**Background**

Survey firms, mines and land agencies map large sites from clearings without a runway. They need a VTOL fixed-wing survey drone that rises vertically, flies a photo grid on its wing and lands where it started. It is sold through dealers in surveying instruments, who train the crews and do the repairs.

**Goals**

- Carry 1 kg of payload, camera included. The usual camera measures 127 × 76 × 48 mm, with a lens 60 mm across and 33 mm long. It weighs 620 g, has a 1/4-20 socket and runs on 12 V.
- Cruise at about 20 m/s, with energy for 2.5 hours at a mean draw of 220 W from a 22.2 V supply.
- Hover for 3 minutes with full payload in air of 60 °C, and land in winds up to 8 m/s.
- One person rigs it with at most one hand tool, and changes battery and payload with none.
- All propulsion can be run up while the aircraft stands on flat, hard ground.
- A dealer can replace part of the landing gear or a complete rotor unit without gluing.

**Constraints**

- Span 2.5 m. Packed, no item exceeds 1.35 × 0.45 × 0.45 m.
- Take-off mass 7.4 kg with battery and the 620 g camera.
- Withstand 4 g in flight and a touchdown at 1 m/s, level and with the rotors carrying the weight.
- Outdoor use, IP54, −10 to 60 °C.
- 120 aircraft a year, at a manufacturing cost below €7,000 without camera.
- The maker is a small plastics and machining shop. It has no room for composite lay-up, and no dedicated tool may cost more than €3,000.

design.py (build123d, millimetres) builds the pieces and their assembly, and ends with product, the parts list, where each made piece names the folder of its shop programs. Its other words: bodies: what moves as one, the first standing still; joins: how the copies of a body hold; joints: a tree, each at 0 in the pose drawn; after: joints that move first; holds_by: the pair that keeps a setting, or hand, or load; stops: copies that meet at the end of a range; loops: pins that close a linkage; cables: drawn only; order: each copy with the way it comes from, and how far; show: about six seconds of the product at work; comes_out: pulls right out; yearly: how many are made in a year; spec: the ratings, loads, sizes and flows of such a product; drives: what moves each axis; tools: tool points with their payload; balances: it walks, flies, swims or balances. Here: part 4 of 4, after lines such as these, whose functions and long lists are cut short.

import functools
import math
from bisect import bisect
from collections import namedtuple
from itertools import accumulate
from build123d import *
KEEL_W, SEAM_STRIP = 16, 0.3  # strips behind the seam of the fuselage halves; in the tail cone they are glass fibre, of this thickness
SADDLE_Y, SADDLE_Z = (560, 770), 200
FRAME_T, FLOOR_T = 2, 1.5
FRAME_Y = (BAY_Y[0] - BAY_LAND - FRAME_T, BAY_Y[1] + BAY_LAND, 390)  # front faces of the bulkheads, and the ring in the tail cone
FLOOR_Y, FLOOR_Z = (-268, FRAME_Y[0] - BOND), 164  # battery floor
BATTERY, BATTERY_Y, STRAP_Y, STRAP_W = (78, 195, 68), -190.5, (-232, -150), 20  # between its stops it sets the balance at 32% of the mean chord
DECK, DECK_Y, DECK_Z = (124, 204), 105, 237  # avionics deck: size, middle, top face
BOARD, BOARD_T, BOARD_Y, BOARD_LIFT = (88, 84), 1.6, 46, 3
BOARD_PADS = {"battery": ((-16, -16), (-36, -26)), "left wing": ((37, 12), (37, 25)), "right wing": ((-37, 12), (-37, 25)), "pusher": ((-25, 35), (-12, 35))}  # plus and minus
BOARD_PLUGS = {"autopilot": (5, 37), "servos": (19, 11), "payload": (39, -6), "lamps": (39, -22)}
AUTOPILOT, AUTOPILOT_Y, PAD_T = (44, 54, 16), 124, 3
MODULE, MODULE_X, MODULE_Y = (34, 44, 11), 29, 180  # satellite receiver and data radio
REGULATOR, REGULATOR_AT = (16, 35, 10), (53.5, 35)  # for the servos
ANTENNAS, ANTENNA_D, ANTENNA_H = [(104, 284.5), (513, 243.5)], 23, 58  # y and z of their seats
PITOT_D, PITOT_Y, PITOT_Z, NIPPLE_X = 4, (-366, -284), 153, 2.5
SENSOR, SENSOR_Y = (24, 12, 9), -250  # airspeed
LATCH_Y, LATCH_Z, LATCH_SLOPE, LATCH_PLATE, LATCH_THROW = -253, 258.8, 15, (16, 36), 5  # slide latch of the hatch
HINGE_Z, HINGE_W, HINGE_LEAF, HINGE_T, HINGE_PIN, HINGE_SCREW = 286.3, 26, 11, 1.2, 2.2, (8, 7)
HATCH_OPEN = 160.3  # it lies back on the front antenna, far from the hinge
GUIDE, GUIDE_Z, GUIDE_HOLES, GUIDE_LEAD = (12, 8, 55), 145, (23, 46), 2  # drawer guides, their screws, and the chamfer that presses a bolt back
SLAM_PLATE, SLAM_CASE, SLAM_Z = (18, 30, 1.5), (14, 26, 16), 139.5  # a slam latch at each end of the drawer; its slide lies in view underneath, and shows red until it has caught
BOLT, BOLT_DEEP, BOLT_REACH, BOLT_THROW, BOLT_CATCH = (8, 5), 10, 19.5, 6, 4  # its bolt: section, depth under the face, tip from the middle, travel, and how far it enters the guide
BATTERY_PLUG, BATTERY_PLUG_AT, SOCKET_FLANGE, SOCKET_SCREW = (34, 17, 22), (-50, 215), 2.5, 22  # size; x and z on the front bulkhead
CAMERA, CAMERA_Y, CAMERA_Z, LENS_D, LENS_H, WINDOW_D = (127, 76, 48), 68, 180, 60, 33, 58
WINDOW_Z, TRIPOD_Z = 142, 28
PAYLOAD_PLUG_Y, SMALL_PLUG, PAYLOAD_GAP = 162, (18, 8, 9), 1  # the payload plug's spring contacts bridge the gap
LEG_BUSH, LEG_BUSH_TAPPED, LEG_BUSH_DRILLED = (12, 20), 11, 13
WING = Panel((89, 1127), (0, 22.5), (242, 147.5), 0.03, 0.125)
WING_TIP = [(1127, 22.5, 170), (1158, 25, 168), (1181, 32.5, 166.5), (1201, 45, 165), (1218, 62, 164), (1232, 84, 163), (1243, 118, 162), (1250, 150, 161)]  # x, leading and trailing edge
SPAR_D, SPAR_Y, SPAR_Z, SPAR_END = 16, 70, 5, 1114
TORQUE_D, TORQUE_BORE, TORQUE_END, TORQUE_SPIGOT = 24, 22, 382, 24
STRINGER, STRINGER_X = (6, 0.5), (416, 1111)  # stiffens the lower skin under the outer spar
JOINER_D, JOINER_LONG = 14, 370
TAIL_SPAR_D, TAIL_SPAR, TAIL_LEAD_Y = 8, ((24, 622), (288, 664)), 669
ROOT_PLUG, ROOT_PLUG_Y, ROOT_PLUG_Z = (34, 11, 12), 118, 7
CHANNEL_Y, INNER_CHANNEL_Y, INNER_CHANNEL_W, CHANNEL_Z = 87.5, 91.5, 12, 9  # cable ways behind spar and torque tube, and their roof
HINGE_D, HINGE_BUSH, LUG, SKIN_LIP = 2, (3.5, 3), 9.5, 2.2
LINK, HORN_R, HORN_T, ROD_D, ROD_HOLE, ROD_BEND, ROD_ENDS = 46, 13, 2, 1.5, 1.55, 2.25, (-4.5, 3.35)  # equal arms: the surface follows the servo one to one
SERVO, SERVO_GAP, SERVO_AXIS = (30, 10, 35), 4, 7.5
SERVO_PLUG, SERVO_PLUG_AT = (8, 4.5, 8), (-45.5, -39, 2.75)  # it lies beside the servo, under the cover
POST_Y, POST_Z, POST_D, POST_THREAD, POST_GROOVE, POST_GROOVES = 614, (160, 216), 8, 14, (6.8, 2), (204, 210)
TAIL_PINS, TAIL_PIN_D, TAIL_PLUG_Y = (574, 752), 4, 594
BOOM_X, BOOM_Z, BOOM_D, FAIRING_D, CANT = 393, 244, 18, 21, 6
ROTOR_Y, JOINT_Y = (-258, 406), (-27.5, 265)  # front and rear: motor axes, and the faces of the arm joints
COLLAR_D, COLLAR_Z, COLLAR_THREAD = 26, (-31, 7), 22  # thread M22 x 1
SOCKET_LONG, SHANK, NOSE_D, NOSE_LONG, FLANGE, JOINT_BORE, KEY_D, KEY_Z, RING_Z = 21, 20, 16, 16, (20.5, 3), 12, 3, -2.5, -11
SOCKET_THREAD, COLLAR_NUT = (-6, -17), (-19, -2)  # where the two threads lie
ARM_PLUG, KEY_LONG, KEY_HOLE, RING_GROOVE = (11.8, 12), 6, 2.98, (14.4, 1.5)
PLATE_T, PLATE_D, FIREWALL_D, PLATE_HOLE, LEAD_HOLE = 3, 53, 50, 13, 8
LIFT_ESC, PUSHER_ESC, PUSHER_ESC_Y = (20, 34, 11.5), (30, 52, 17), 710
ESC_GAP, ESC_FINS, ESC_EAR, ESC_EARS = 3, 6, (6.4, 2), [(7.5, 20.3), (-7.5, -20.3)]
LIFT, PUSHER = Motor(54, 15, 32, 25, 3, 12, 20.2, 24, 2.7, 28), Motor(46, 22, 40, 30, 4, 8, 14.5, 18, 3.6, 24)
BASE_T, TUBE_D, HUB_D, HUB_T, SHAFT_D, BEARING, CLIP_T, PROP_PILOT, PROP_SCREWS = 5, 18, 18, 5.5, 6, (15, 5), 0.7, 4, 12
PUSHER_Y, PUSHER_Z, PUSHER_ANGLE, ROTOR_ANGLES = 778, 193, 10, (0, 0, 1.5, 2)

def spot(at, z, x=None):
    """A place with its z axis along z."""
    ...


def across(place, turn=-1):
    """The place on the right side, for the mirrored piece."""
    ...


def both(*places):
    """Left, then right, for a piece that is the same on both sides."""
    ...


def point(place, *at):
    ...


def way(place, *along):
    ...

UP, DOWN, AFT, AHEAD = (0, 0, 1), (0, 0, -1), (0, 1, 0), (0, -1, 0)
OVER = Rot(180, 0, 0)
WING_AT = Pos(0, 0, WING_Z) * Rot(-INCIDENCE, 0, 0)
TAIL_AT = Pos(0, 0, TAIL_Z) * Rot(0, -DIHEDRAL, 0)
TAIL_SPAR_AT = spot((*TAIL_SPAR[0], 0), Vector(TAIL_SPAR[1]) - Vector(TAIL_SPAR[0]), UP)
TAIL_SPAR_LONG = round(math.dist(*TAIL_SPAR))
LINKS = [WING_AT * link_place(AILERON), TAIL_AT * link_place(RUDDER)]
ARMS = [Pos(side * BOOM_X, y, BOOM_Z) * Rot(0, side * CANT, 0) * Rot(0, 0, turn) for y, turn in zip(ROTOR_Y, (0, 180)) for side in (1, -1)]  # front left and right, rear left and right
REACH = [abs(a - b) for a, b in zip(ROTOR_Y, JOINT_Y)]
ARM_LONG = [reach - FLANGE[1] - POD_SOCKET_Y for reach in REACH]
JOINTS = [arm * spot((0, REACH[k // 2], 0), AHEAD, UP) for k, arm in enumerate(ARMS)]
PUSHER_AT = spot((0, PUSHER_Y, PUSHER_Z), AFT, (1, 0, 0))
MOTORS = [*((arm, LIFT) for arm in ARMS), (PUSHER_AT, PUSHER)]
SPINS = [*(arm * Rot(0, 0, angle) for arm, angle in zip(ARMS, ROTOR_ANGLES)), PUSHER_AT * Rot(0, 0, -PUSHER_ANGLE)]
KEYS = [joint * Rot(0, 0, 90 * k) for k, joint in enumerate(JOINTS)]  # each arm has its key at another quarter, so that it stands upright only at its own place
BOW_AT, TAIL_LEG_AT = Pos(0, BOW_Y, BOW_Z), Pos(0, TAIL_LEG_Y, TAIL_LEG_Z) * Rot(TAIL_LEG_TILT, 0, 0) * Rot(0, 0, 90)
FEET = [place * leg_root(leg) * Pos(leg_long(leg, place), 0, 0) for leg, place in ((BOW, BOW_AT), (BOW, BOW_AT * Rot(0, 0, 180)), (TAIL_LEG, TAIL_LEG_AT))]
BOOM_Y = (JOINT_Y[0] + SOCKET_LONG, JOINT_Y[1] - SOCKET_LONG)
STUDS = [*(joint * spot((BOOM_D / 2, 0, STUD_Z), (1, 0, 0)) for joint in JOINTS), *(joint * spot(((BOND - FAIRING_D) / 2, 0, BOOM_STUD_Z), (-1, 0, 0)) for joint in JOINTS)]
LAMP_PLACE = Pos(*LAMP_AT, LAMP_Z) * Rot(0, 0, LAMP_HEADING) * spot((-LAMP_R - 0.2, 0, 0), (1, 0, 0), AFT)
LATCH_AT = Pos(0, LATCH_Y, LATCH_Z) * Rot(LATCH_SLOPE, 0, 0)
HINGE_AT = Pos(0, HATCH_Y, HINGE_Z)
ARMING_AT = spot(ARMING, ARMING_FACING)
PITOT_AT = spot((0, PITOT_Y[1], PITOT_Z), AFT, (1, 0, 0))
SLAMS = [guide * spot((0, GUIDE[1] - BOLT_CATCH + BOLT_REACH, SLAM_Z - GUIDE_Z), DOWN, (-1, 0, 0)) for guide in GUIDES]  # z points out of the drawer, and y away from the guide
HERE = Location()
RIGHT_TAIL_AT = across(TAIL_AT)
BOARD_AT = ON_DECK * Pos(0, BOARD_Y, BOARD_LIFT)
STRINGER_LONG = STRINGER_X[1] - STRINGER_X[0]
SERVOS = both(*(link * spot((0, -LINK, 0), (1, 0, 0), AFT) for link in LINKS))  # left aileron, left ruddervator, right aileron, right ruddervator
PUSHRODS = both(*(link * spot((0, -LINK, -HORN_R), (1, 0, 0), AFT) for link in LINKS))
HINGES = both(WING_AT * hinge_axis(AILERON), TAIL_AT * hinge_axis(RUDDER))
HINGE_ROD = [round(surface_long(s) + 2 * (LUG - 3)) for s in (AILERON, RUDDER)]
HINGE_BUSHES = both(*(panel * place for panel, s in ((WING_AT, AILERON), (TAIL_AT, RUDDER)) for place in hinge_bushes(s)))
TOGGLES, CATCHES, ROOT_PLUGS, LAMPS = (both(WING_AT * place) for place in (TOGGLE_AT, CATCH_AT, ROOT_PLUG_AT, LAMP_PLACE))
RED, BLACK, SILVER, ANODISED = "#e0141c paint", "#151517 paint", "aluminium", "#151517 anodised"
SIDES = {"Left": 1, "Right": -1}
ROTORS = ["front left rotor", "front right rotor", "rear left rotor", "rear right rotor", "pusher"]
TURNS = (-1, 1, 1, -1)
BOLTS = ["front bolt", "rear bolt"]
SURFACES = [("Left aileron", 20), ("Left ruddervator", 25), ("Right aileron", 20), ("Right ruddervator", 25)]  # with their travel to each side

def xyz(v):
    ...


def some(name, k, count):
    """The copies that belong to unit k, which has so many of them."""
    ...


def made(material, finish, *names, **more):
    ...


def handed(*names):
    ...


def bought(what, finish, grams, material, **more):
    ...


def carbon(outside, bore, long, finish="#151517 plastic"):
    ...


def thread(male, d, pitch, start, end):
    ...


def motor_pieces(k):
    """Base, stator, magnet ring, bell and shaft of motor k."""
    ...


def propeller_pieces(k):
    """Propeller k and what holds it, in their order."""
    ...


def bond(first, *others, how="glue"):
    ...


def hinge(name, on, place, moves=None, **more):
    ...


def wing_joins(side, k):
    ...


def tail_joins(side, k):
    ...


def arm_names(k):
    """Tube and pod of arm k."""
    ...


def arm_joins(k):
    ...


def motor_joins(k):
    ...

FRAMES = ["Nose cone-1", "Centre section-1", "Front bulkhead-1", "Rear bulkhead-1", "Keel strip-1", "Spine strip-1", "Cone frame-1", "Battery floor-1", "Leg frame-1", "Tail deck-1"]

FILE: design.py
JOINS = [
    *(pair for side in SIDES for pair in bond(f"{side} shell-1", *FRAMES, f"{side} coaming-1")), *bond("Nose cone-1", "Pitot probe-1"), *bond("Battery floor-1", "Leg frame-1", "Airspeed sensor-1"),
    *bond("Left shell-1", "Right shell-1"), *bond("Centre section-1", "Front bulkhead-1", "Rear bulkhead-1", "Left coaming-1", "Right coaming-1"),
    *bond("Centre section-1", "Wing joiner-1"), *bond("Bay seal-1", "Centre section-1", "Front bulkhead-1", "Rear bulkhead-1"),
    *bond("Battery socket-1", "Battery plug-1", how="press"), *bond("Battery-1", "Battery strap-1", "Battery strap-2", how="tie"),  # plugged in and strapped down by hand for each flight
    *bond("Leg frame-1", *some("Leg bush", 1, 2)), *bond("Tail deck-1", *some("Leg bush", 2, 2)), *bond("Leg bow-1", "Foot-1", "Foot-2", how="press"), *bond("Tail leg-1", "Foot-3", how="press"),
    *bond("Tail deck-1", "Tail socket-1", "Tail gasket-1", "Outlet filter-1", "Sleeve-17", "Sleeve-18"), *bond("Firewall-1", "Pusher lead bush-1"), *bond("Tail saddle-1", "Tail post-1", "Tail pin-1", "Tail pin-2", "Tail plug-1"),
    *bond("Hatch spine-1", "Hatch-1", "Hatch latch body-1"), *bond("Hatch seal-1", "Nose cone-1", "Centre section-1", "Left coaming-1", "Right coaming-1"),
    *bond("Avionics deck-1", "Damping pad-1", "Satellite receiver-1", "Data radio-1", "Servo regulator-1", "Payload socket-1"), *bond("Damping pad-1", "Autopilot-1"),
    *bond("Belly cover-1", "Camera window-1", *some("Drawer latch body", 1, 2)), *bond("Camera cradle-1", "Payload plug-1"),
    *(pair for k, side in enumerate(SIDES, 1) for pair in wing_joins(side, k) + tail_joins(side, k)),
    *(pair for k in range(1, 5) for pair in arm_joins(k) + bond(f"Pushrod-{k}", *some("Keeper", k, 2), how="press")),
    *(pair for k in range(1, 6) for pair in motor_joins(k))]


# ---- Order of assembly
def put(what, along=None, travel=None, place=HERE):
    """One step: what comes, from where (in the axes of a place), and how far."""
    step = {"put": [what] if isinstance(what, str) else what}
    return {**step, "from": xyz(way(place, *along)), "travel": travel} if along else step


def group(name, steps, *arrival):
    """What is built aside, and how it then comes in."""
    return [{"group": name, "steps": steps}, put(f"@{name}", *arrival)]


LEFT, RIGHT = (1, 0, 0), (-1, 0, 0)


def motor_steps(k):
    """The upper bearing is pressed onto the shaft by its inner ring while the rotor is still open. It then slides into its seat as the shaft is pressed into the lower one,
    whose inner ring stands on a hollow anvil under the base: no press force passes through the balls."""
    (base, wound, ring, bell, shaft), place = motor_pieces(k), MOTORS[k - 1][0]
    low, high = ([f"Bearing {part} ring-{n}" for part in ("outer", "inner")] for n in (2 * k - 1, 2 * k))
    rotor = [put(bell), put(shaft, UP, 50, place), put(high, DOWN, 45, place), put(ring, DOWN, 45, place)]
    return [put(base), put(low, DOWN, 12, place), put(wound, UP, 40, place), *group(f"rotor {k}", rotor, UP, 45, place), put(f"E-clip-{k}", RIGHT, 25, SPINS[k - 1])]


def propeller_steps(k):
    place = MOTORS[k - 1][0]
    return [put(copies, UP, 35, place) for copies in propeller_pieces(k)]


def arm_steps(k):
    (arm, shell), joint, place = arm_names(k), JOINTS[k - 1], ARMS[k - 1]
    drive = [*motor_steps(k), put(f"Motor plate-{k}", DOWN, 12, place), put(some("Motor screw", k, 4), DOWN, 15, place), put(f"Lift lead bush-{k}", DOWN, 12, place),
             put(some("Controller spacer", k, 2), DOWN, 12, place), put(f"Lift controller-{k}", DOWN, 12, place), put(some("Lift controller screw", k, 2), DOWN, 20, place)]
    steps = [put(f"Arm spigot-{k}"), put(f"Arm key-{k}", LEFT, 12, KEYS[k - 1]), put(f"O-ring-{k}", DOWN, 15, joint), put(f"Arm connector-{k}", DOWN, 18, joint), put(arm, UP, 38, joint),
             *group(f"collar {k}", [put(f"Arm collar-{k}"), put(f"Collar ring-{k}", UP, 6, joint)], UP, 250, joint), put(f"Grooved pin-{k}", UP, 10, STUDS[k - 1]),
             put(shell, UP, 35, joint), put(some("Sleeve", k, 4), DOWN, 16, place), *group(f"drive {k}", drive, UP, 40, place), put(some("Plate screw", k, 4), DOWN, 22, place)]
    return [*group(f"arm {k}", steps, UP, 45, joint), *propeller_steps(k)]


def bush_steps(n):
    """The hinge bushes of control surface n."""
    return [put(bush, DOWN, 8, place) for bush, place in zip(some("Hinge bush", n, 3), HINGE_BUSHES[3 * n - 3:])]


def linkage_steps(n, cover):
    """Servo, pushrod and cover of control surface n."""
    place = PUSHRODS[n - 1]
    under = across(LINKS[n - 3]) if n > 2 else LINKS[n - 1]
    plug = {"put": [f"Servo plug-{n}"], "path": [xyz(way(under, *move)) for move in ((0, 6, 0), (0, 0, -25))]}
    return [put(f"Servo socket-{n}", DOWN, 25, under), put([f"Servo case-{n}", f"Servo output-{n}"], DOWN, 25, under), plug, put(f"Pushrod-{n}", UP, 10, place), put(some("Keeper", n, 2), DOWN, 6, place),
            *group(f"cover {n}", [put(cover), put(f"Pushrod wiper-{n}", UP, 16, under)], DOWN, 22, under), put(some("Cover screw", n, 4), DOWN, 12, under)]


def wing_steps(side, k):
    out, inward = (LEFT, RIGHT) if k == 1 else (RIGHT, LEFT)
    root = [put(f"{side} root rib-1"), put(f"Root arm-{k}", inward, 10), put(f"Incidence pin-{k}", inward, 25), put(f"Root plug-{k}", inward, 20)]
    ends = [step for n in (k, k + 2) for step in (put(f"Boom socket-{n}", UP, 30, JOINTS[n - 1]), put(f"Grooved pin-{n + 4}", UP, 10, STUDS[n + 3]), put(f"Boom connector-{n}", UP, 35, JOINTS[n - 1]))]
    boom = [put(f"{side} boom rib-1"), put(f"Boom-{k}", AFT, 270), put(f"Boom grommet-{k}", UP, 40, ARMS[k - 1]), *ends]
    aileron = [put(f"{side} aileron frame-1"), *bush_steps(2 * k - 1), put(f"{side} aileron-1", LEFT, 25, HINGES[2 * k - 2]), put(f"Aileron hinge rod-{k}", DOWN, 385, HINGES[2 * k - 2])]
    tip_ = [put(f"{side} wing tip-1"), put(f"{'Red' if k == 1 else 'Green'} lamp-1", UP, 12, LAMPS[k - 1]), put(f"{side} lamp lens-1", UP, 30, LAMPS[k - 1])]
    steps = [put(f"Wing spar-{k}"), *group(f"boom {k}", boom, out, 770), put(f"Spar bush-{2 * k - 1}", inward, 105), put(f"Torque tube-{k}", inward, 300), put(f"Spar bush-{2 * k}", inward, 15),
             *group(f"root {k}", root, inward, 80), *group(f"tip {k}", tip_, out, 25), put([f"{side} inner core-1", f"{side} outer core-1"], UP, 45, WING_AT),
             *group(f"aileron {k}", aileron, DOWN, 35, WING_AT), put(f"{side} wing top skin-1", UP, 35, WING_AT), put(f"{side} wing inner skin-1", DOWN, 40, WING_AT),
             *group(f"outer skin {k}", [put(f"{side} wing outer skin-1"), put(f"Stringer-{k}", UP, 15, WING_AT)], DOWN, 40, WING_AT), *linkage_steps(2 * k - 1, f"{side} servo cover-1")]
    latch = {"put": [f"Wing latch {part}-{k}" for part in ("base", "lever", "bail")], "path": [xyz(way(TOGGLES[k - 1], *move)) for move in ((2.2, 0, 0), (0, 0, 25))]}
    return [*group(f"wing {k}", steps, out, 110), latch, put(some("Latch screw", k, 2), UP, 22, WING_AT)]


def tail_steps(side, k):
    place, spar = (TAIL_AT, RIGHT_TAIL_AT)[k - 1], both(TAIL_AT * TAIL_SPAR_AT)[k - 1]
    steps = [put(f"{side} tail frame-1"), *bush_steps(2 * k), put(f"{side} tail core-1", UP, 25, place), put(f"Tail spar-{k}", DOWN, 280, spar), put(f"{side} ruddervator-1", AFT, 20, place), put(f"Ruddervator hinge rod-{k}", DOWN, 305, HINGES[2 * k - 1]),
             put(f"{side} tail top skin-1", UP, 20, place), put(f"{side} tail bottom skin-1", DOWN, 25, place), *linkage_steps(2 * k, f"{side} servo cover-2")]
    return group(f"tail panel {k}", steps, UP, 40, spar)


def antenna_steps(k):
    return [put(f"Antenna jack-{k}", DOWN, 18), put(f"Antenna nut-{k}", UP, 12)]


ORDER = [
    put("Left shell-1"),
    *group("front bulkhead", [put("Front bulkhead-1"), put("Drawer guide-1", AFT, 12), put(some("Guide screw", 1, 2), AHEAD, 12)], RIGHT, 100),
    *group("rear bulkhead", [put("Rear bulkhead-1"), put("Drawer guide-2", AHEAD, 12), put(some("Guide screw", 2, 2), AFT, 12)], RIGHT, 100),
    put(["Keel strip-1", "Spine strip-1"], RIGHT, 20), put("Cone frame-1", RIGHT, 80),
    *group("floor", [put("Leg frame-1"), put("Battery floor-1", UP, 20), put("Airspeed sensor-1", LEFT, 70)], RIGHT, 90),
    *group("tail deck", [put("Tail deck-1"), put("Tail socket-1", UP, 15), put("Tail gasket-1", UP, 10), {"put": ["Outlet filter-1"], "path": [[0, -14, 0], [65, 0, 0]]}, put(["Sleeve-17", "Sleeve-18"], AFT, 16), *antenna_steps(2)], RIGHT, 65),
    *group("nose", [put("Nose cone-1"), put("Pitot probe-1", AFT, 95), {"put": ["Arming nut-1"], "path": [xyz(way(ARMING_AT, 0, 0, -10)), [0, 0, 22], [0, 35, 0]]},
                    put("Arming switch-1", UP, 30, ARMING_AT)], RIGHT, 70),
    *group("centre", [
        put("Centre section-1"), put("Wing joiner-1", LEFT, 290), *(put(f"Root {piece}-{k}", out, 20) for piece in ("socket", "gasket") for k, out in ((1, LEFT), (2, RIGHT))),
        put("Air filter-1", RIGHT, 20), put("Air filter-2", LEFT, 20),
        put(["Catch plate-1", "Catch plate-2"], UP, 20, WING_AT),
        put(some("Catch screw", 1, 4), UP, 22, WING_AT), *antenna_steps(1),
        *group("avionics", [put("Avionics deck-1"), put([*some("Board spacer", 1, 4), "Damping pad-1", "Satellite receiver-1", "Data radio-1", "Servo regulator-1", "Payload socket-1"], UP, 15), put(["Power board-1", "Autopilot-1"], UP, 20),
                            put(some("Board screw", 1, 4), UP, 25), put(some("Board nut", 1, 4), DOWN, 10)], DOWN, 40),
        put(some("Deck screw", 1, 4), DOWN, 20), *({"put": [f"{side} coaming-1"], "path": [[inward, 0, 0], [0, -60, 0]]} for side, inward in zip(SIDES, (-5, 5)))], RIGHT, 190),
    put("Right shell-1", RIGHT, 195),
    {"put": ["Battery socket-1"], "path": [[0, -35, 0], [20, 0, 0], [0, 0, 70]]}, {"put": some("Socket screw", 1, 2), "path": [[0, -40, 0], [20, 0, 0], [0, 0, 70]]},
    put(some("Socket nut", 1, 2), AFT, 10), put("Bay seal-1", DOWN, 80),
    put(some("Leg bush", 1, 2), DOWN, 30), put("Leg bow-1", DOWN, 20), put(some("Leg screw", 1, 2), DOWN, 20),
    *(put(copies, DOWN, 30, TAIL_LEG_AT) for copies in (some("Leg bush", 2, 2), "Tail leg-1", some("Leg screw", 2, 2))), *(put(f"Foot-{k}", LEFT, 15, foot) for k, foot in enumerate(FEET, 1)),
    *group("pusher drive", [*motor_steps(5), put("Firewall-1", AHEAD, 12), put([*some("Firewall screw", 1, 4), "Pusher lead bush-1"], AHEAD, 15)], AFT, 40), put(["Plate screw-17", "Plate screw-18"], AHEAD, 12),
    put("Pusher controller-1", UP, 50), put(some("Controller screw", 1, 2), UP, 30),
    *propeller_steps(5),
    put(["Antenna-1", "Antenna-2"], UP, 15),
    {"put": ["Battery-1"], "turn": {"at": [0, BATTERY_Y - BATTERY[1] / 2 + 6, FLOOR_Z + 22], "axis": LEFT, "angle": 6}, "path": [[0, 44, 1], [0, 0, 130]]},
    {"put": some("Battery strap", 1, 2), "in_place": "threaded"}, {"put": ["Battery plug-1"], "path": [[0, -24, 0], [10, 0, 0], [0, 0, 60]]},
    put("Hatch seal-1", UP, 60), *group("hatch", [put("Hatch-1"), put("Hatch spine-1", DOWN, 55)], UP, 60),
    {"put": ["Hatch latch body-1", "Hatch latch bolt-1"], "turn": {"at": xyz(point(LATCH_AT, 0, -LATCH_PLATE[1] / 2, 0.2)), "axis": LEFT, "angle": 40}, "path": [xyz(way(LATCH_AT, *move)) for move in ((0, 9, 4), (0, 0, 30))]},
    put(["Fixed hinge leaf-1", "Moving hinge leaf-1"], UP, 10), put(some("Hinge screw", 1, 4), UP, 12),
    *group("tail", [put("Tail saddle-1"), put(["Tail post-1", "Tail pin-1", "Tail pin-2", "Tail plug-1"], DOWN, 25), *tail_steps("Left", 1), *tail_steps("Right", 2)], UP, 60), put("Tail screw-1", DOWN, 22),
    *wing_steps("Left", 1), *wing_steps("Right", 2), *(step for k in range(1, 5) for step in arm_steps(k)),
    {"group": "drawer", "steps": [put("Belly cover-1"), put("Camera window-1", UP, 75),
                                  *group("payload", [put("Camera cradle-1"), put("Payload plug-1", UP, 15), put("Camera-1", UP, 90), put("Camera screw-1", AFT, 12)], UP, 70), put(some("Cradle screw", 1, 4), UP, 60)]},
    put("@drawer", DOWN, 105),
    *({"put": [f"Drawer latch body-{k}", f"Drawer latch bolt-{k}"], "turn": {"at": xyz(point(place, 0, -SLAM_PLATE[1] / 2, 0)), "axis": xyz(way(place, *LEFT)), "angle": 40}, "path": [[0, 0, -25]]} for k, place in enumerate(SLAMS, 1))]


# ---- Cables. Those that leave the avionics deck pass under the joiner and have slack, so that it comes 50 down into the bay for service
def lead(d, colour, *points, body="frame"):
    """A cable that runs smoothly through the points."""
    p = [Vector(*at) for at in points]
    legs = [(b - a) * (b - a).length ** 0.5 for a, b in zip(p, p[1:])]
    return {"d": d, "finish": f"{colour} rubber", "through": [[body, xyz(at), xyz((a + b).normalized())] for at, a, b in zip(p, legs[:1] + legs, legs + legs[-1:])]}


def on(place, *points):
    return [tuple(point(place, *at)) for at in points]


def on_both_sides(d, colour, *points):
    return [lead(d, colour, *((side * x, y, z) for x, y, z in points)) for side in (1, -1)]


def pad(name, pole, d):
    """Where a wire lies on its pad of the power board."""
    return tuple(point(BOARD_AT, *BOARD_PADS[name][pole], BOARD_T + d / 2))


def plug(name, *rise):
    """Points above a plug of the power board."""
    x, y = BOARD_PLUGS[name]
    return on(BOARD_AT, *((x, y, BOARD_T + z) for z in rise))


def power_leads(pole):
    """The plus leads (pole 0) or the minus leads (pole 1), from the battery to the five controllers."""
    colour, s, (x, z), wall = ("red", "black")[pole], 1 - 2 * pole, BATTERY_PLUG_AT, FRAME_Y[0] + FRAME_T
    pin, main, wing, tail = x + 8 * s, pad("battery", pole, 5.3), pad("left wing", pole, 4), pad("pusher", pole, 3.5)
    root, boom, t = WING.x[0], BOOM_X + 0.6 + 1.7 * s, 1.7 * s
    front, rear = (JOINT_Y[0] + NOSE_LONG + 1 + ARM_PLUG[1], JOINT_Y[1] - NOSE_LONG - 1 - ARM_PLUG[1])
    round_deck = [[(-46, 10, 214), (-58, 22, 216), (-72, 29, 226), (-72, 32, 242), (-56, 32, 249)], [(-61, 6, 215), (-71, 16, 222), (-75, 22, 236), (-66, 22, 248), (-52, 21, 248)]][pole]
    sweep = [[(47, 60, 243.6), (57, 72, 244), (56, 86, 246), (48, 96, 252), (50, 106, 260)], [(45, 77, 243.6), (48, 86, 243), (43, 97, 245), (39, 107, 253), (47, 113, 261)]][pole]
    return [
        lead(5.3, colour, (-BATTERY[0] / 2, -146 + 7 * s, 220), (-52 + 3 * s, -134 + 6 * s, 219), (-58 + 6 * s, -106 + 2 * s, 217), (pin - 2, -70, z), (pin, wall - 2 * BATTERY_PLUG[2], z)),
        lead(5.3, colour, (pin, wall, z), *round_deck, main),
        *on_both_sides(4, colour, wing, *sweep, *on(WING_AT, (64, 111 - 2.5 * s, ROOT_PLUG_Z), (root - ROOT_PLUG[2], 111 - 2.5 * s, ROOT_PLUG_Z))),
        lead(3.5, colour, tail, (tail[0] - 5, 88, tail[2]), (-37 - 3 * s, 100 - 2 * s, 242), (-44 - 2 * s, 122, 235), (-42 - 2 * s, 145, 232), (-38 - 2 * s, 216, 230), (-32 - 2 * s, 300, 190), (-20 - 2 * s, 391, 182),
             (-13 - 2 * s, 559, 175), (-13 - 2 * s, 632, 184), (-10 - 2 * s, 668, 191), (-9 - 2 * s, PUSHER_ESC_Y - PUSHER_ESC[1] / 2, PUSHER_Z)),
        *on_both_sides(3, colour, *on(WING_AT, (root + ROOT_PLUG[2], 113, 7 + t), (112, 112, 7 + t), (135, 98, 2 + t), (160, 91.2, t - 1), (250, 91.2, t - 1), (365, 91.2, t), (382, 96, 4 + t), (boom, 103, -1), (boom, 96, -11)),
                       (boom, 75, BOOM_Z - 1), (boom, front, BOOM_Z)),
        *on_both_sides(3, colour, *on(WING_AT, (root + ROOT_PLUG[2], 106, 7 + t), (110, 105, 7 + t), (132, 94, 2 + t), (160, 87.7, t - 1), (250, 87.7, t - 1), (365, 87.7, t - 1), (384, 90, 2 + t), (boom, 97, -1), (boom, 112, -10.5)),
                       (boom, 140, BOOM_Z), (boom, rear, BOOM_Z)),
        *(lead(3, colour, *on(arm, (t, REACH[k // 2] + NOSE_LONG + 1 - ARM_PLUG[1], -2), (t, 60, -2), (t, 40, -3.5), (t, 30, -5), (t, 23, -8), (t, LIFT_ESC[1] / 2, -8.75))) for k, arm in enumerate(ARMS))]


def phase_leads(x, y):
    """One of the three phases of each motor; x and y are its place in the bush."""
    return [*(lead(2.8, "blue", *on(arm, *((x - LIFT.lead, y, z) for z in (-PLATE_T - ESC_GAP, BASE_T + 0.5)))) for arm in ARMS),
            lead(3, "blue", (x - 11, PUSHER_ESC_Y + PUSHER_ESC[1] / 2, PUSHER_Z - y), *on(PUSHER_AT, *((x - PUSHER.lead, y, z) for z in (-12, 0, BASE_T + 0.5))))]


def servo_leads(*points):
    """Minus, plus and signal, side by side."""
    return [cable for colour, rise in (("brown", -1.1), ("red", 0), ("orange", 1.1)) for cable in on_both_sides(1.1, colour, *((x, y, z + rise) for x, y, z in points))]

def signal_leads():
    """Each grey cable carries its signals with their supply and return in one sheath."""
    root, half, top = WING.x[0] + ROOT_PLUG[2], AUTOPILOT[0] / 2, DECK_Z + PAD_T + AUTOPILOT[2]
    socket, roof, (plug_x, plug_y, plug_z) = WING.x[0] - ROOT_PLUG[2], DECK_Z + MODULE[2], SERVO_PLUG_AT
    to_socket = [(plug_x + x, plug_y - SERVO_PLUG[2] - y, plug_z) for x, y in ((-17, 4), (-5, 3.8), (-1.3, 2.4), (0, 0))]
    round_boss = [(plug_x + x, plug_y - SERVO_PLUG[2] - y, plug_z) for x, y in ((-16, 16.3), (-5, 16.2), (-1, 14.5), (0.3, 10), (0, 0))]
    to_servo = [(plug_x + x, plug_y + SERVO_PLUG[2] + y, plug_z) for x, y in ((0, 0), (1.7, 3.8), (-SERVO_GAP - SERVO[2] - plug_x, 5.5))]
    channel = lambda y, z, *stations: [(x, y, z) for x in stations]
    to_tail = [(32, 138, 244), (43, 143, 235), (44, 158, 232), (42, 216, 230), (33, 300, 190), (18, 391, 182), (5, 559, 176), (0, TAIL_PLUG_Y - 8, 178)]
    over_camera = lambda x, y: [(x, -4, 230), (x, 60, 231.7), (-31, y - 12, 232), (-34, y - 2, 239), (-30, y, 246.5), (-half, y, 248)]
    return [
        lead(2.5, "grey", *plug("autopilot", 4, 10), (7, 92, 263), (7, 102, 264), (7, 110, top)),
        lead(3, "grey", *plug("servos", 11), (21, 54, 262), (28, 46, 268), (40, 36, 266), (51, 27, 258), (REGULATOR_AT[0], 24, DECK_Z + REGULATOR[2])),
        lead(3, "grey", (REGULATOR_AT[0], 44, DECK_Z + REGULATOR[2]), (53, 52, 252), (48, 68, 250.5), (34, 80, 250.5), (19, 88, 249), (15, AUTOPILOT_Y - AUTOPILOT[1] / 2, 248)),
        lead(2.5, "grey", *plug("payload", 7), (37, 44, 254.5), (33, 52, 255), (29, 62, 251.5), (26, 72, 251), (27, 95, 258), (27, 125, 262), (10, 152, 261), (3, PAYLOAD_PLUG_Y - 1, 251), (3, PAYLOAD_PLUG_Y, 243.5)),
        lead(1.5, "grey", (-4, 144, top), (-4, 148, top + 5), (-4, 157, top + 3), (-4, PAYLOAD_PLUG_Y, 250), (-4, PAYLOAD_PLUG_Y, 243.5)),
        lead(3, "grey", (0, PAYLOAD_PLUG_Y, 225.5 - PAYLOAD_GAP), (0, PAYLOAD_PLUG_Y - 1, 217.5), (1, 151, 211), (12, 134, 216), (22, 118, 220), (24, CAMERA_Y + CAMERA[1] / 2, 220), body="drawer"),
        *(lead(1.5, "grey", *plug("lamps", 4.5), (37, 25, 253), *ahead, (x, 70, 251), (side * 30, 98, 260), (side * 40, 118, 266), *on(WING_AT, (side * 64, 122, ROOT_PLUG_Z), (side * socket, 122, ROOT_PLUG_Z)))
          for side, x, ahead in ((1, 8, [(30, 30, 257), (10, 48, 253)]), (-1, -31, [(24, 28, 258), (-20, 46, 254)]))),
        *on_both_sides(3, "grey", (half, 144, 251), (32, 148, 251), (40, 161, 255), (51, 167, 260), (59, 158, 262), (60, 142, 263), *on(WING_AT, (67, 131, ROOT_PLUG_Z), (socket, 129, ROOT_PLUG_Z))),
        *servo_leads(*on(WING_AT, (root, 124, 7), (114, 122, 7), (140, 101, 6), *channel(93.5, 5, 162, 362), *channel(89.5, 5, 393, 420, 740), (785, 87, 3.5)), *on(LINKS[0], *round_boss)),
        *(cable for link in LINKS for cable in servo_leads(*on(link, *to_servo))),
        *on_both_sides(1.5, "grey", *on(WING_AT, (root, 128, 7), (115, 126, 7), (141, 102, 8), *channel(90.5, 6.8, 162, 362), *channel(87, 6.8, 393, 420, 700), *channel(85, 7, 800, 880), *channel(CHANNEL_Y, SPAR_Z, 1110, 1150), (1174, 81, 3)),
                       *on(WING_AT * LAMP_PLACE, (0, 0, -9), (0, 0, -5))),
        *(cable for y, end in ((104, JOINT_Y[0] + NOSE_LONG + 1 + ARM_PLUG[1]), (106, JOINT_Y[1] - NOSE_LONG - 1 - ARM_PLUG[1])) for cable in on_both_sides(
            1.8, "white", *on(WING_AT, (root, y + 14, 7), (113, y + 12, 7), (138, 100, 4), *channel(95, y - 106, 162, 365), (385, 100, 4), (BOOM_X, 102, -3)), (BOOM_X, 102 + math.copysign(14, end - 102), BOOM_Z + 3), (BOOM_X, end, BOOM_Z + 3))),
        *(lead(1.8, "white", *on(arm, (0, REACH[k // 2] + NOSE_LONG + 1 - ARM_PLUG[1], 1), (0, 60, 1), (0, 40, -1), (-2.5, 30, -2.5), (-5, 23, -7), (-5.5, LIFT_ESC[1] / 2, -8.75))) for k, arm in enumerate(ARMS)),
        *(lead(d, colour, (half, 138 + u, 246 + v), *((x + u, y, z + v) for x, y, z in to_tail), (u, TAIL_PLUG_Y + v, 186), (u, TAIL_PLUG_Y + v, SADDLE_Z - SMALL_PLUG[2]))
          for d, colour, u, v in ((1.4, "brown", -0.7, -0.7), (1.4, "red", 0.7, -0.7), (1.1, "orange", -0.7, 0.7), (1.1, "yellow", 0.7, 0.7))),
        lead(1.8, "white", (half, 131, 246), (34, 131, 244), (48, 140, 235), (48, 158, 232), (46, 216, 230), (37, 300, 190), (22, 391, 182), (13, 559, 175), (13, 632, 184), (8, PUSHER_ESC_Y - PUSHER_ESC[1] / 2, PUSHER_Z)),
        *servo_leads((4, TAIL_PLUG_Y, SADDLE_Z + SMALL_PLUG[2] - 1), (4, TAIL_PLUG_Y + 1, 215), (11, 606, 220), (13, 622, 220), (13, 638, 220), (13, 656, 209), *on(TAIL_AT, (26, TAIL_LEAD_Y - 1, 0), (40, TAIL_LEAD_Y, 0)), *on(LINKS[1], *to_socket)),
        *on_both_sides(2, "grey", (20, 166, roof), (20, 165, 256), (17, 156, 263), (14, 146, 261), (14, 144, top)),
        lead(2, "black", (0, ANTENNAS[0][0], ANTENNAS[0][1] - 12), (-1, 106, 266), (-7, 118, 262), (-18, 142, 268), (-6, 168, 271), (18, 180, 268), (32, 181, 258), (34, 181, roof)),
        lead(2, "black", (0, ANTENNAS[1][0], ANTENNAS[1][1] - 12), (0, 511, 225), (1, 498, 220), (10, 391, 205), (20, 310, 170), (27, 250, 215), (MODULE_X, 217, 241), (MODULE_X, MODULE_Y + MODULE[1] / 2, 243)),
        lead(1.2, "grey", (-7, PUSHER_ESC_Y + PUSHER_ESC[1] / 2, PUSHER_Z), *on(PUSHER_AT, *((2.6 - PUSHER.lead, 0, z) for z in (-12, 0, BASE_T + 0.5)))),  # the index sensor by which the pusher parks level for the landing
        lead(2.5, "grey", *on(ARMING_AT, (0, 0, -23), (0, 0, -29)), (-17, -296, 194), (-35, -296, 197), (-45, -284, 196), (-45, -200, 192), (-45, -100, 190), (-26, -45, 198), (-22, -18, 223), *over_camera(-22, 110)),
        lead(2.5, "grey", (0, SENSOR_Y + SENSOR[1] / 2, 157), (0, -200, 150), (0, -110, 150), (0, -72, 150), (-3, -44, 157), (-8, -30, 185), (-12, -20, 221), *over_camera(-16, 117)),
        *on_both_sides(3.5, "white", *on(PITOT_AT, (NIPPLE_X, 0, 10)), (NIPPLE_X, -269, PITOT_Z + 0.5), (NIPPLE_X, SENSOR_Y - SENSOR[1] / 2, 156.5))]  # the hoses for ram and static pressure


product = {
    "name": "VTOL fixed-wing survey drone",
    "yearly": 120,
    "pieces": {
        **made("PC", RED, *handed("shell"), "Hatch"),
        **made("PC", BLACK, *handed("wing top skin", "wing inner skin", "wing outer skin", "tail top skin", "tail bottom skin")),
        **made("PA12", RED, "Nose cone", "Centre section", "Belly cover", "Tail saddle", "Front pod", "Rear pod", *handed("wing tip")),
        **made("PA12", BLACK, "Camera cradle", *handed("root rib", "boom rib", "aileron frame", "aileron", "tail frame", "ruddervator", "servo cover")),
        **made("PA12", "dark grey plastic", "Leg frame", "Cone frame", "Tail deck", "Hatch spine", "Spar bush", *handed("coaming")),
        **made("resin", "#2a2c28 clear", *handed("lamp lens")),
        **made("foam", "white plastic", *handed("inner core", "outer core", "tail core")),
        **made("foam", "black rubber", "Root gasket", "Tail gasket", "Pushrod wiper"),
        **made("felt", "#151517 plastic", "Outlet filter"),
        **made("phenolic laminate", "dark grey plastic", "Front bulkhead", "Rear bulkhead", "Battery floor", "Avionics deck"),
        **made("acetal (POM)", "white plastic", "Drawer guide", threads=[thread(False, 3, 0.5, (0, 0, z), (0, GUIDE[1], z)) for z in GUIDE_HOLES]),
        **made("FR4", "green plastic", "Power board"),
        **made("stainless spring steel 301", "stainless steel", "Pushrod"),
        **made("stainless steel 303", "stainless steel", "Lift motor shaft", "Pusher motor shaft"),
        **made("aluminium 7075-T6", ANODISED, "Leg bow", "Tail leg"),
        **made("aluminium 6061-T6", SILVER, "Leg bush", threads=[thread(False, 5, 0.8, (0, 0, 0), (0, 0, LEG_BUSH_TAPPED))]),
        **made("aluminium 6061-T6", ANODISED, "Lift motor base", "Lift motor bell", "Pusher motor base"),
        **made("aluminium 6061-T6", "grey anodised", "Pusher motor bell"),
        **made("aluminium 6061-T6", SILVER, "Motor plate", "Firewall", "Arm spigot", "Root arm"),
        **made("aluminium 6061-T6", ANODISED, "Boom socket", threads=[thread(True, COLLAR_THREAD, 1, *((0, 0, z) for z in SOCKET_THREAD))]),
        **made("aluminium 6061-T6", SILVER, "Arm collar", threads=[thread(False, COLLAR_THREAD, 1, *((0, 0, z) for z in COLLAR_NUT))]),
        **made("aluminium 6061-T6", SILVER, "Tail post", threads=[thread(False, 5, 0.8, (0, 0, 0), (0, 0, POST_THREAD))]),

        # The tube maker grinds the joiner to its sliding fit, slots and drills booms and arms, and paints the arms.
        "Wing joiner": carbon(JOINER_D, JOINER_D - 4, JOINER_LONG), "Wing spar": carbon(SPAR_D, JOINER_D, SPAR_END - WING.x[0]), "Tail spar": carbon(TAIL_SPAR_D, TAIL_SPAR_D - 2, TAIL_SPAR_LONG),
        "Boom": carbon(BOOM_D, BOOM_D - 2, BOOM_Y[1] - BOOM_Y[0]), "Front arm tube": carbon(BOOM_D, BOOM_D - 2, ARM_LONG[0], RED), "Rear arm tube": carbon(BOOM_D, BOOM_D - 2, ARM_LONG[1], RED),
        "Torque tube": {**carbon(TORQUE_D, TORQUE_BORE, TORQUE_END - WING.x[0]), "bought": f"carbon fibre tube {TORQUE_D} x {TORQUE_BORE} x {TORQUE_END - WING.x[0]}, wound at 45 degrees"},
        "Stringer": bought(f"carbon fibre flat strip {STRINGER[0]} x {STRINGER[1]} x {STRINGER_LONG}", "#151517 plastic", 3.2, "carbon fibre"),
        "Aileron hinge rod": carbon(HINGE_D, 0, HINGE_ROD[0]), "Ruddervator hinge rod": carbon(HINGE_D, 0, HINGE_ROD[1]),
        **{f"{kind} {part}": bought(f"frameless brushless outrunner motor {m.d - 6} x {m.stack}, 22.2 V {watts} W continuous, {kv} rpm/V, {m.teeth} slots, {m.poles} poles{index}", finish, grams, "steel")
           for kind, m, watts, kv, index, masses, case_finish in (("Lift", LIFT, 450, 500, "", (112, 51), BLACK), ("Pusher", PUSHER, 450, 480, ", with index sensor", (125, 58), "grey paint"))
           for part, finish, grams in zip(("stator", "magnet ring"), ("copper", case_finish), masses)},
        "Anticlockwise propeller": bought("carbon propeller 15 x 5 inch, anticlockwise", "#26272a plastic", 24, "carbon fibre"),
        "Clockwise propeller": bought("carbon propeller 15 x 5 inch, clockwise", "#26272a plastic", 24, "carbon fibre"),
        "Pusher propeller": bought("carbon propeller 14 x 8 inch, anticlockwise", "#26272a plastic", 23, "carbon fibre"),
        "Spinner": bought("hollow aluminium spinner 34, for two M3 at 12", "grey paint", 8, "aluminium"),
        "Lift controller": bought("sensorless brushless speed controller 22.2 V 50 A, opto-coupled, potted IP67 in a finned heat sink, 110 C, with overcurrent cut-out", "#26272a anodised", 20, "aluminium"),
        "Controller spacer": bought("insulating spacer M3 x 3, bore 3.2, outside 6, PPS", "black plastic", 0.1, "PPS-GF40"),
        "Pusher controller": bought("brushless speed controller 22.2 V 60 A, opto-coupled, sealed, finned heat sink, with overcurrent cut-out and propeller parking", "#26272a anodised", 48, "aluminium"),
        "Servo regulator": bought("switching regulator module 22.2 V to 7.4 V, 10 A, 14 A peak, sealed", "black plastic", 14, "aluminium"),
        **{f"Servo {part}": bought("thin wing servo 30 x 10 x 35, 7.4 V, 0.6 N m, metal gears, potentiometer", finish, grams, "aluminium") for part, finish, grams in (("case", "black plastic", 22), ("output", "black plastic", 2))},
        **{f"Servo {part}": bought(f"latching connector, 3 contacts of 3 A, {part}", "black plastic", 0.3, "PA6") for part in ("socket", "plug")},
        "Keeper": bought("push-on retaining ring for 1.5 mm shaft, 6 x 0.25, stainless spring steel", "stainless steel", 0.05, "stainless steel"),
        "Hinge bush": bought("plain bearing bush 2 x 3.5 x 3, self-lubricating polymer", "dark grey plastic", 0.03, "PA6-GF30"),
        "Battery": bought("lithium-ion battery pack 22.2 V 25 Ah 555 Wh, 195 x 78 x 68, with 150 A fuse, protection and thermistor", "#2a4d8f plastic", 2250, "PVC"),
        "Battery strap": bought("hook and loop strap 20 x 400", "black plastic", 6, "fabric", flexible=True),
        **{f"Battery {part}": bought(f"anti-spark connector with 8 mm contacts, 150 A, 300 A peak, {part}", "black plastic", 16, "PA6") for part in ("socket", "plug")},
        **{f"Root {part}": bought(f"mixed connector, 4 contacts of 50 A and 10 signal contacts, {part}", "black plastic", 8, "PBT-GF30") for part in ("socket", "plug")},
        **{f"Tail {part}": bought(f"blind-mate connector, 8 contacts of 5 A, {part}", "black plastic", 1.5, "PBT-GF30") for part in ("socket", "plug")},
        **{f"Payload {part}": bought(f"spring-contact connector, 8 contacts of 5 A, stroke 2.5, {part}", "black plastic", 1.5, "PBT-GF30") for part in ("socket", "plug")},
        **{f"{where} connector": bought(f"round connector, 2 contacts of 50 A and 3 signal contacts, {part}", "black plastic", 3, "PBT-GF30") for where, part in (("Boom", "socket"), ("Arm", "plug"))},
        "Arming switch": bought("panel push button 12 mm, latching, flush, 2 A", "stainless steel", 5.8, "stainless steel 304", threads=[thread(True, 12, 0.75, (0, 0, 0), (0, 0, -12))]),
        "Arming nut": bought("panel nut M12 x 0.75", "nickel", 1.1, "brass", threads=[thread(False, 12, 0.75, (0, 0, 0), (0, 0, 3))]),
        "Pitot probe": bought("pitot-static probe 4 x 82, two nipples for 2 mm hose", SILVER, 4, "aluminium"),
        "Air filter": bought("self-adhesive filter pad 46 x 14 x 2, water-repellent", "#151517 plastic", 0.2, "felt"),
        **{f"{where} strip": bought(f"glass fibre seam tape {KEEL_W} x {SEAM_STRIP}, cut to length", "white plastic", grams, "glass fibre", flexible=True) for where, grams in (("Keel", 2.9), ("Spine", 1.4))},
        "Autopilot": bought("autopilot module 5 V 2.5 W, with inertial sensors, compass and barometer", "dark grey plastic", 42, "ABS"),
        "Damping pad": bought("damping foam tape 44 x 54 x 3", "grey plastic", 1, "foam"),
        "Satellite receiver": bought("RTK satellite receiver module 5 V 1 W, two antenna inputs", SILVER, 22, "aluminium"),
        "Data radio": bought("data radio module 5 V 2 W, with built-in aerial", "black plastic", 24, "ABS"),
        "Airspeed sensor": bought("differential pressure sensor module 5 V", "black plastic", 4, "ABS"),
        "Antenna": bought("helical satellite antenna 23 x 58, SMA", "#151517 plastic", 18, "ABS", threads=[thread(False, 6.35, 0.706, (0, 0, 2.2), (0, 0, 9))]),
        "Antenna jack": bought("SMA bulkhead jack", "brass", 3, "brass", threads=[thread(True, 6.35, 0.706, (0, 0, -5), (0, 0, 8))]),
        "Antenna nut": bought("nut 1/4-36 for SMA jack", "brass", 0.5, "brass", threads=[thread(False, 6.35, 0.706, (0, 0, 0), (0, 0, 2))]),
        "Camera": bought("full-frame mapping camera with 35 mm lens, 12 V 8 W", "black plastic", 620, "PC", threads=[thread(False, 6.35, 1.27, (0, CAMERA[1] / 2, TRIPOD_Z), (0, CAMERA[1] / 2 - 6, TRIPOD_Z))]),
        "Camera screw": bought("camera screw 1/4-20 x 8", "stainless steel", 4, "stainless steel", threads=[thread(True, 6.35, 1.27, (0, 0, 0), (0, 0, -8))]),
        "Camera window": bought("optical window 58 x 1.5", "clear", 10, "glass"),
        "Red lamp": {"bought": "LED 5", "finish": "red plastic"}, "Green lamp": {"bought": "LED 5", "finish": "green plastic"},
        **{f"Wing latch {part}": bought("draw latch 40 x 15 with spring wire bail and safety catch, stainless steel, 200 N", "stainless steel", grams, material)
           for part, grams, material in (("base", 2.3, "stainless steel"), ("lever", 2.5, "stainless steel"), ("bail", 1.2, "stainless spring steel 301"))},
        "Catch plate": bought("catch plate for draw latch 40 x 15, stainless steel", "stainless steel", 1.2, "stainless steel"),
        **{f"Hatch latch {part}": bought("flush spring slide latch 16 x 36", SILVER, grams, "aluminium") for part, grams in (("body", 8), ("bolt", 2))},
        **{f"{part} hinge leaf": bought("friction hinge 26 x 22, stainless steel, 0.35 N m", "stainless steel", 2.5, "stainless steel") for part in ("Fixed", "Moving")},
        **{f"Drawer latch {part}": bought("flush spring slam latch 18 x 30, sealed, bolt 8 x 5, travel 6, 300 N, with open indicator", "#26272a anodised", grams, "aluminium") for part, grams in (("body", 9), ("bolt", 4))},
        "Hatch seal": bought("self-adhesive EPDM foam tape 4 x 2, trimmed at the hinge", "black rubber", 1, "foam"),
        "Bay seal": bought("self-adhesive soft EPDM foam tape 4 x 3", "black rubber", 1.5, "foam"),
        "Boom grommet": bought("oval grommet sleeve 30 x 10 x 5", "black rubber", 0.3, "rubber EPDM"),
        "Sleeve": bought("compression limiter for M3, 4.5 x 3.2 x 5, stainless steel", "stainless steel", 0.3, "stainless steel"),
        "Grooved pin": bought("grooved pin 2 x 5, round head, stainless steel, ISO 8746", "stainless steel", 0.18, "stainless steel"),
        **{f"{where} screw": bought(f"flanged button head screw M{d} x {long}, ISO 7380-2", "#26272a zinc flake", grams, "steel", threads=[thread(True, d, pitch, (0, 0, 0), (0, 0, -long))])
           for where, d, pitch, long, grams in (("Plate", 3, 0.5, 8, 0.8), ("Tail", 5, 0.8, 12, 3.3))},
        **{f"{kind} lead bush": bought(f"flanged nylon bush 8 x 6.6 x {long}", "black plastic", 0.1, "PA6") for kind, long in (("Lift", PLATE_T), ("Pusher", PLATE_T + BASE_T))},
        "Foot": bought("rubber end cap for flat bar 10 x 5", "black rubber", 1, "rubber EPDM"),
        "Board spacer": bought("round spacer M3 x 3, bore 3.2, outside 6, nylon", "white plastic", 0.1, "PA6"),
        "O-ring": {"bought": "ORING 14x1"}, "Collar ring": {"bought": "ORING 18x1"}, "E-clip": {"bought": "DIN6799 5"},
        "Bearing outer ring": {"bought": "BEARING 696"}, "Bearing inner ring": {"bought": "BEARING 696"},
        "Incidence pin": {"bought": "ISO2338 6x30"}, "Tail pin": {"bought": "ISO2338 4x16"}, "Arm key": {"bought": "ISO2338 3x6"},
        **{f"{where} screw": {"bought": "TAPPING 2.2x6.5", "finish": "stainless steel"} for where in ("Hinge", "Latch", "Catch", "Controller")}, "Cover screw": {"bought": "TAPPING 2.2x6.5", "finish": "#26272a zinc flake"},
        **{f"{where} screw": {"bought": "TAPPING 2.9x9.5"} for where in ("Deck", "Cradle")},
        **{f"{where} screw": {"bought": f"ISO7380 {size}", "finish": "#26272a zinc flake"} for where, size in (("Guide", "M3x8"), ("Socket", "M3x10"), ("Board", "M3x12"), ("Propeller", "M3x12"), ("Spinner", "M3x14"), ("Firewall", "M4x8"), ("Leg", "M5x14"))},
        "Motor screw": {"bought": "ISO10642 M3x8", "finish": "stainless steel"}, "Lift controller screw": {"bought": "ISO7380 M3x8", "finish": "stainless steel"}, "Board nut": {"bought": "ISO10511 M3"}, "Socket nut": {"bought": "ISO10511 M3"},
    },
    "bodies": {
        "frame": [],  # wings, arms and tail come off for the case by their latches, collars and screw; here they are all one body
        **{name: [*motor_pieces(k)[2:], *sum(propeller_pieces(k), []), f"E-clip-{k}", *some("Bearing inner ring", k, 2)] for k, name in enumerate(ROTORS, 1)},
        **{f"{name.lower()}{part}": copies for n, (name, _) in enumerate(SURFACES, 1)
           for part, copies in (("", [f"{name}-1", f"{name.split()[1].capitalize()} hinge rod-{(n + 1) // 2}"]), (" servo", [f"Servo output-{n}"]), (" pushrod", [f"Pushrod-{n}", *some("Keeper", n, 2)]))},
        "hatch": ["Hatch-1", "Hatch spine-1", "Hatch latch body-1", "Moving hinge leaf-1", *some("Hinge screw", 2, 2)], "hatch bolt": ["Hatch latch bolt-1"],
        "drawer": ["Belly cover-1", "Camera window-1", "Camera cradle-1", "Camera-1", "Camera screw-1", "Payload plug-1", *some("Cradle screw", 1, 4), *some("Drawer latch body", 1, 2)],
        **{name: [f"Drawer latch bolt-{k}"] for k, name in enumerate(BOLTS, 1)},
    },
    "joins": JOINS,
    "joints": [
        *(hinge(name, "frame", place) for name, (place, _) in zip(ROTORS[:4], MOTORS)), hinge("pusher", "frame", PUSHER_AT * OVER),
        *(joint for (name, travel), servo, rod_end, axis in zip(SURFACES, SERVOS, PUSHRODS, HINGES) for joint in (
            hinge(f"{name.lower()} servo", "frame", servo, range=[-travel, travel]), hinge(f"{name.lower()} pushrod", f"{name.lower()} servo", rod_end), hinge(name.lower(), "frame", axis))),
        hinge("hatch", "frame", HINGE_AT * spot((0, 0, HINGE_PIN), RIGHT), range=[0, HATCH_OPEN], after={"hatch bolt": LATCH_THROW}, holds_by=["Fixed hinge leaf-1", "Moving hinge leaf-1"]),
        {"name": "hatch bolt", "type": "slide", "on": "hatch", "moves": "hatch bolt", "at": xyz(LATCH_AT.position), "axis": xyz(way(LATCH_AT, *AFT)), "range": [0, LATCH_THROW], "holds_by": ["Hatch latch body-1", "Hatch latch bolt-1"]},
        # Pushed home, the drawer latches by itself: each guide presses its bolt back by the bevel
        {"name": "drawer", "type": "slide", "on": "frame", "moves": "drawer", "at": [0, CAMERA_Y, CAMERA_Z], "axis": DOWN, "range": [0, 100], "after": {name: BOLT_THROW for name in BOLTS}, "comes_out": True,
         "holds_by": ["Drawer latch bolt-1", "Drawer guide-1"]},
        *({"name": name, "type": "slide", "on": "drawer", "moves": name, "at": xyz(place.position), "axis": xyz(way(place, *AFT)), "range": [0, BOLT_THROW], "holds_by": [f"Drawer latch body-{k}", f"Drawer latch bolt-{k}"]}
          for k, (name, place) in enumerate(zip(BOLTS, SLAMS), 1)),
    ],
    "stops": [{"joint": "hatch", "at": HATCH_OPEN, "between": ["Hatch-1", "Antenna-1"]}],
    "loops": [{"between": [f"{name.lower()} pushrod", name.lower()], "at": xyz(point(place, LINK, 0, 0)), "axis": xyz(way(place, *UP))} for (name, _), place in zip(SURFACES, PUSHRODS)],
    "drives": [
        # A rotor's rated torque is what its motor's 450 W give at full speed
        *({"joint": name, "by": motor_pieces(k)[1:3], "rated": 0.52 if k < 5 else 0.5, "peak": 0.9, "speed": 6 * (8200 if k < 5 else 8500)} for k, name in enumerate(ROTORS, 1)),
        *({"joint": f"{name.lower()} servo", "by": [f"Servo case-{n}", f"Servo output-{n}"], "rated": 0.2, "peak": 0.6, "speed": 500} for n, (name, _) in enumerate(SURFACES, 1))],
    "tools": [{"on": "Camera-1", "at": [0, CAMERA_Y, CAMERA_Z], "payload_kg": 1}],  # the rated 1 kg includes the camera that is drawn
    "balances": True,
    # 22.2 V from the battery through the 150 A anti-spark plug and the board's current sensor: 70 A in hover with the rated payload, 10 A in cruise, and 150 A at most, for seconds, in the transition.
    #   At 0.9 N m a lift motor carries 47 A and the pusher 45 A; controllers and contacts bear 50 A and 60 A. At full speed a lift propeller takes 0.84 N m, or 37 A from the battery, and the pusher 40 A.
    #   With the rated payload (9.0 kg) a lift motor hovers at 0.5 N m and 390 W, or 420 W in air of 60 C, of its 450 W.
    #   With the pack down to 19 V the lift rotors still reach 7800 rpm on 150 A, and lift 1.5 times that weight, or 1.4 times at 60 C.
    # The pack has a 150 A fuse, each controller an overcurrent cut-out, each regulator on the board a 3 A fuse and the servos' regulator one of 5 A.
    # 5 V, 2 A from the board to the autopilot, and on to satellite receiver, data radio and airspeed sensor; the two lamps take 20 mA each through the root plugs.
    # 7.4 V, 10 A from the servos' regulator to the autopilot's servo rail, and on through root and tail plugs to four servos of 2 A at stall. 12 V, 1 A from the board through the payload plug to the camera.
    # The autopilot commands the five controllers and four servos. The 5 V of the controllers' opto-couplers passes the arming switch, which so stops all five motors without the autopilot.
    #   The remote motor cut stops them too; if the radio link is lost, the aircraft flies home and lands. The battery plug cuts all.
    # A lift motor is soldered to its controller, and they are changed as one. The leads to board and controllers and those of the pusher part at bullet plugs, which are not drawn
    "cables": [*power_leads(0), *power_leads(1), *(cable for at in ((0.85, -1.5), (-1.7, 0), (0.85, 1.5)) for cable in phase_leads(*at)), *signal_leads()],
    "order": ORDER,
    "show": [
        {"light": True, "move": {name: 1080 * turn for name, turn in zip(ROTORS, TURNS)}, "seconds": 1.5, "steady": True},
        {"move": {**{name: 2160 * turn for name, turn in zip(ROTORS, TURNS)}, "pusher": 720, **{f"{name.lower()} servo": travel for name, travel in SURFACES}}, "seconds": 1.5, "steady": True},
        {"move": {"pusher": 1800, **{f"{name.lower()} servo": -travel for name, travel in SURFACES}}, "seconds": 1.5, "steady": True},
        {"move": {"pusher": 2880, **{f"{name.lower()} servo": 0 for name, _ in SURFACES}}, "seconds": 1.5, "steady": True}],
    "spec": {"size": [2 * WING_TIP[-1][0], None, None], "grams": 7400,
             "volts": 22.2, "watts": 220, "run_hours": 2.5, "ip": 54, "celsius": [-10, 60], "use": "outdoor"},
}
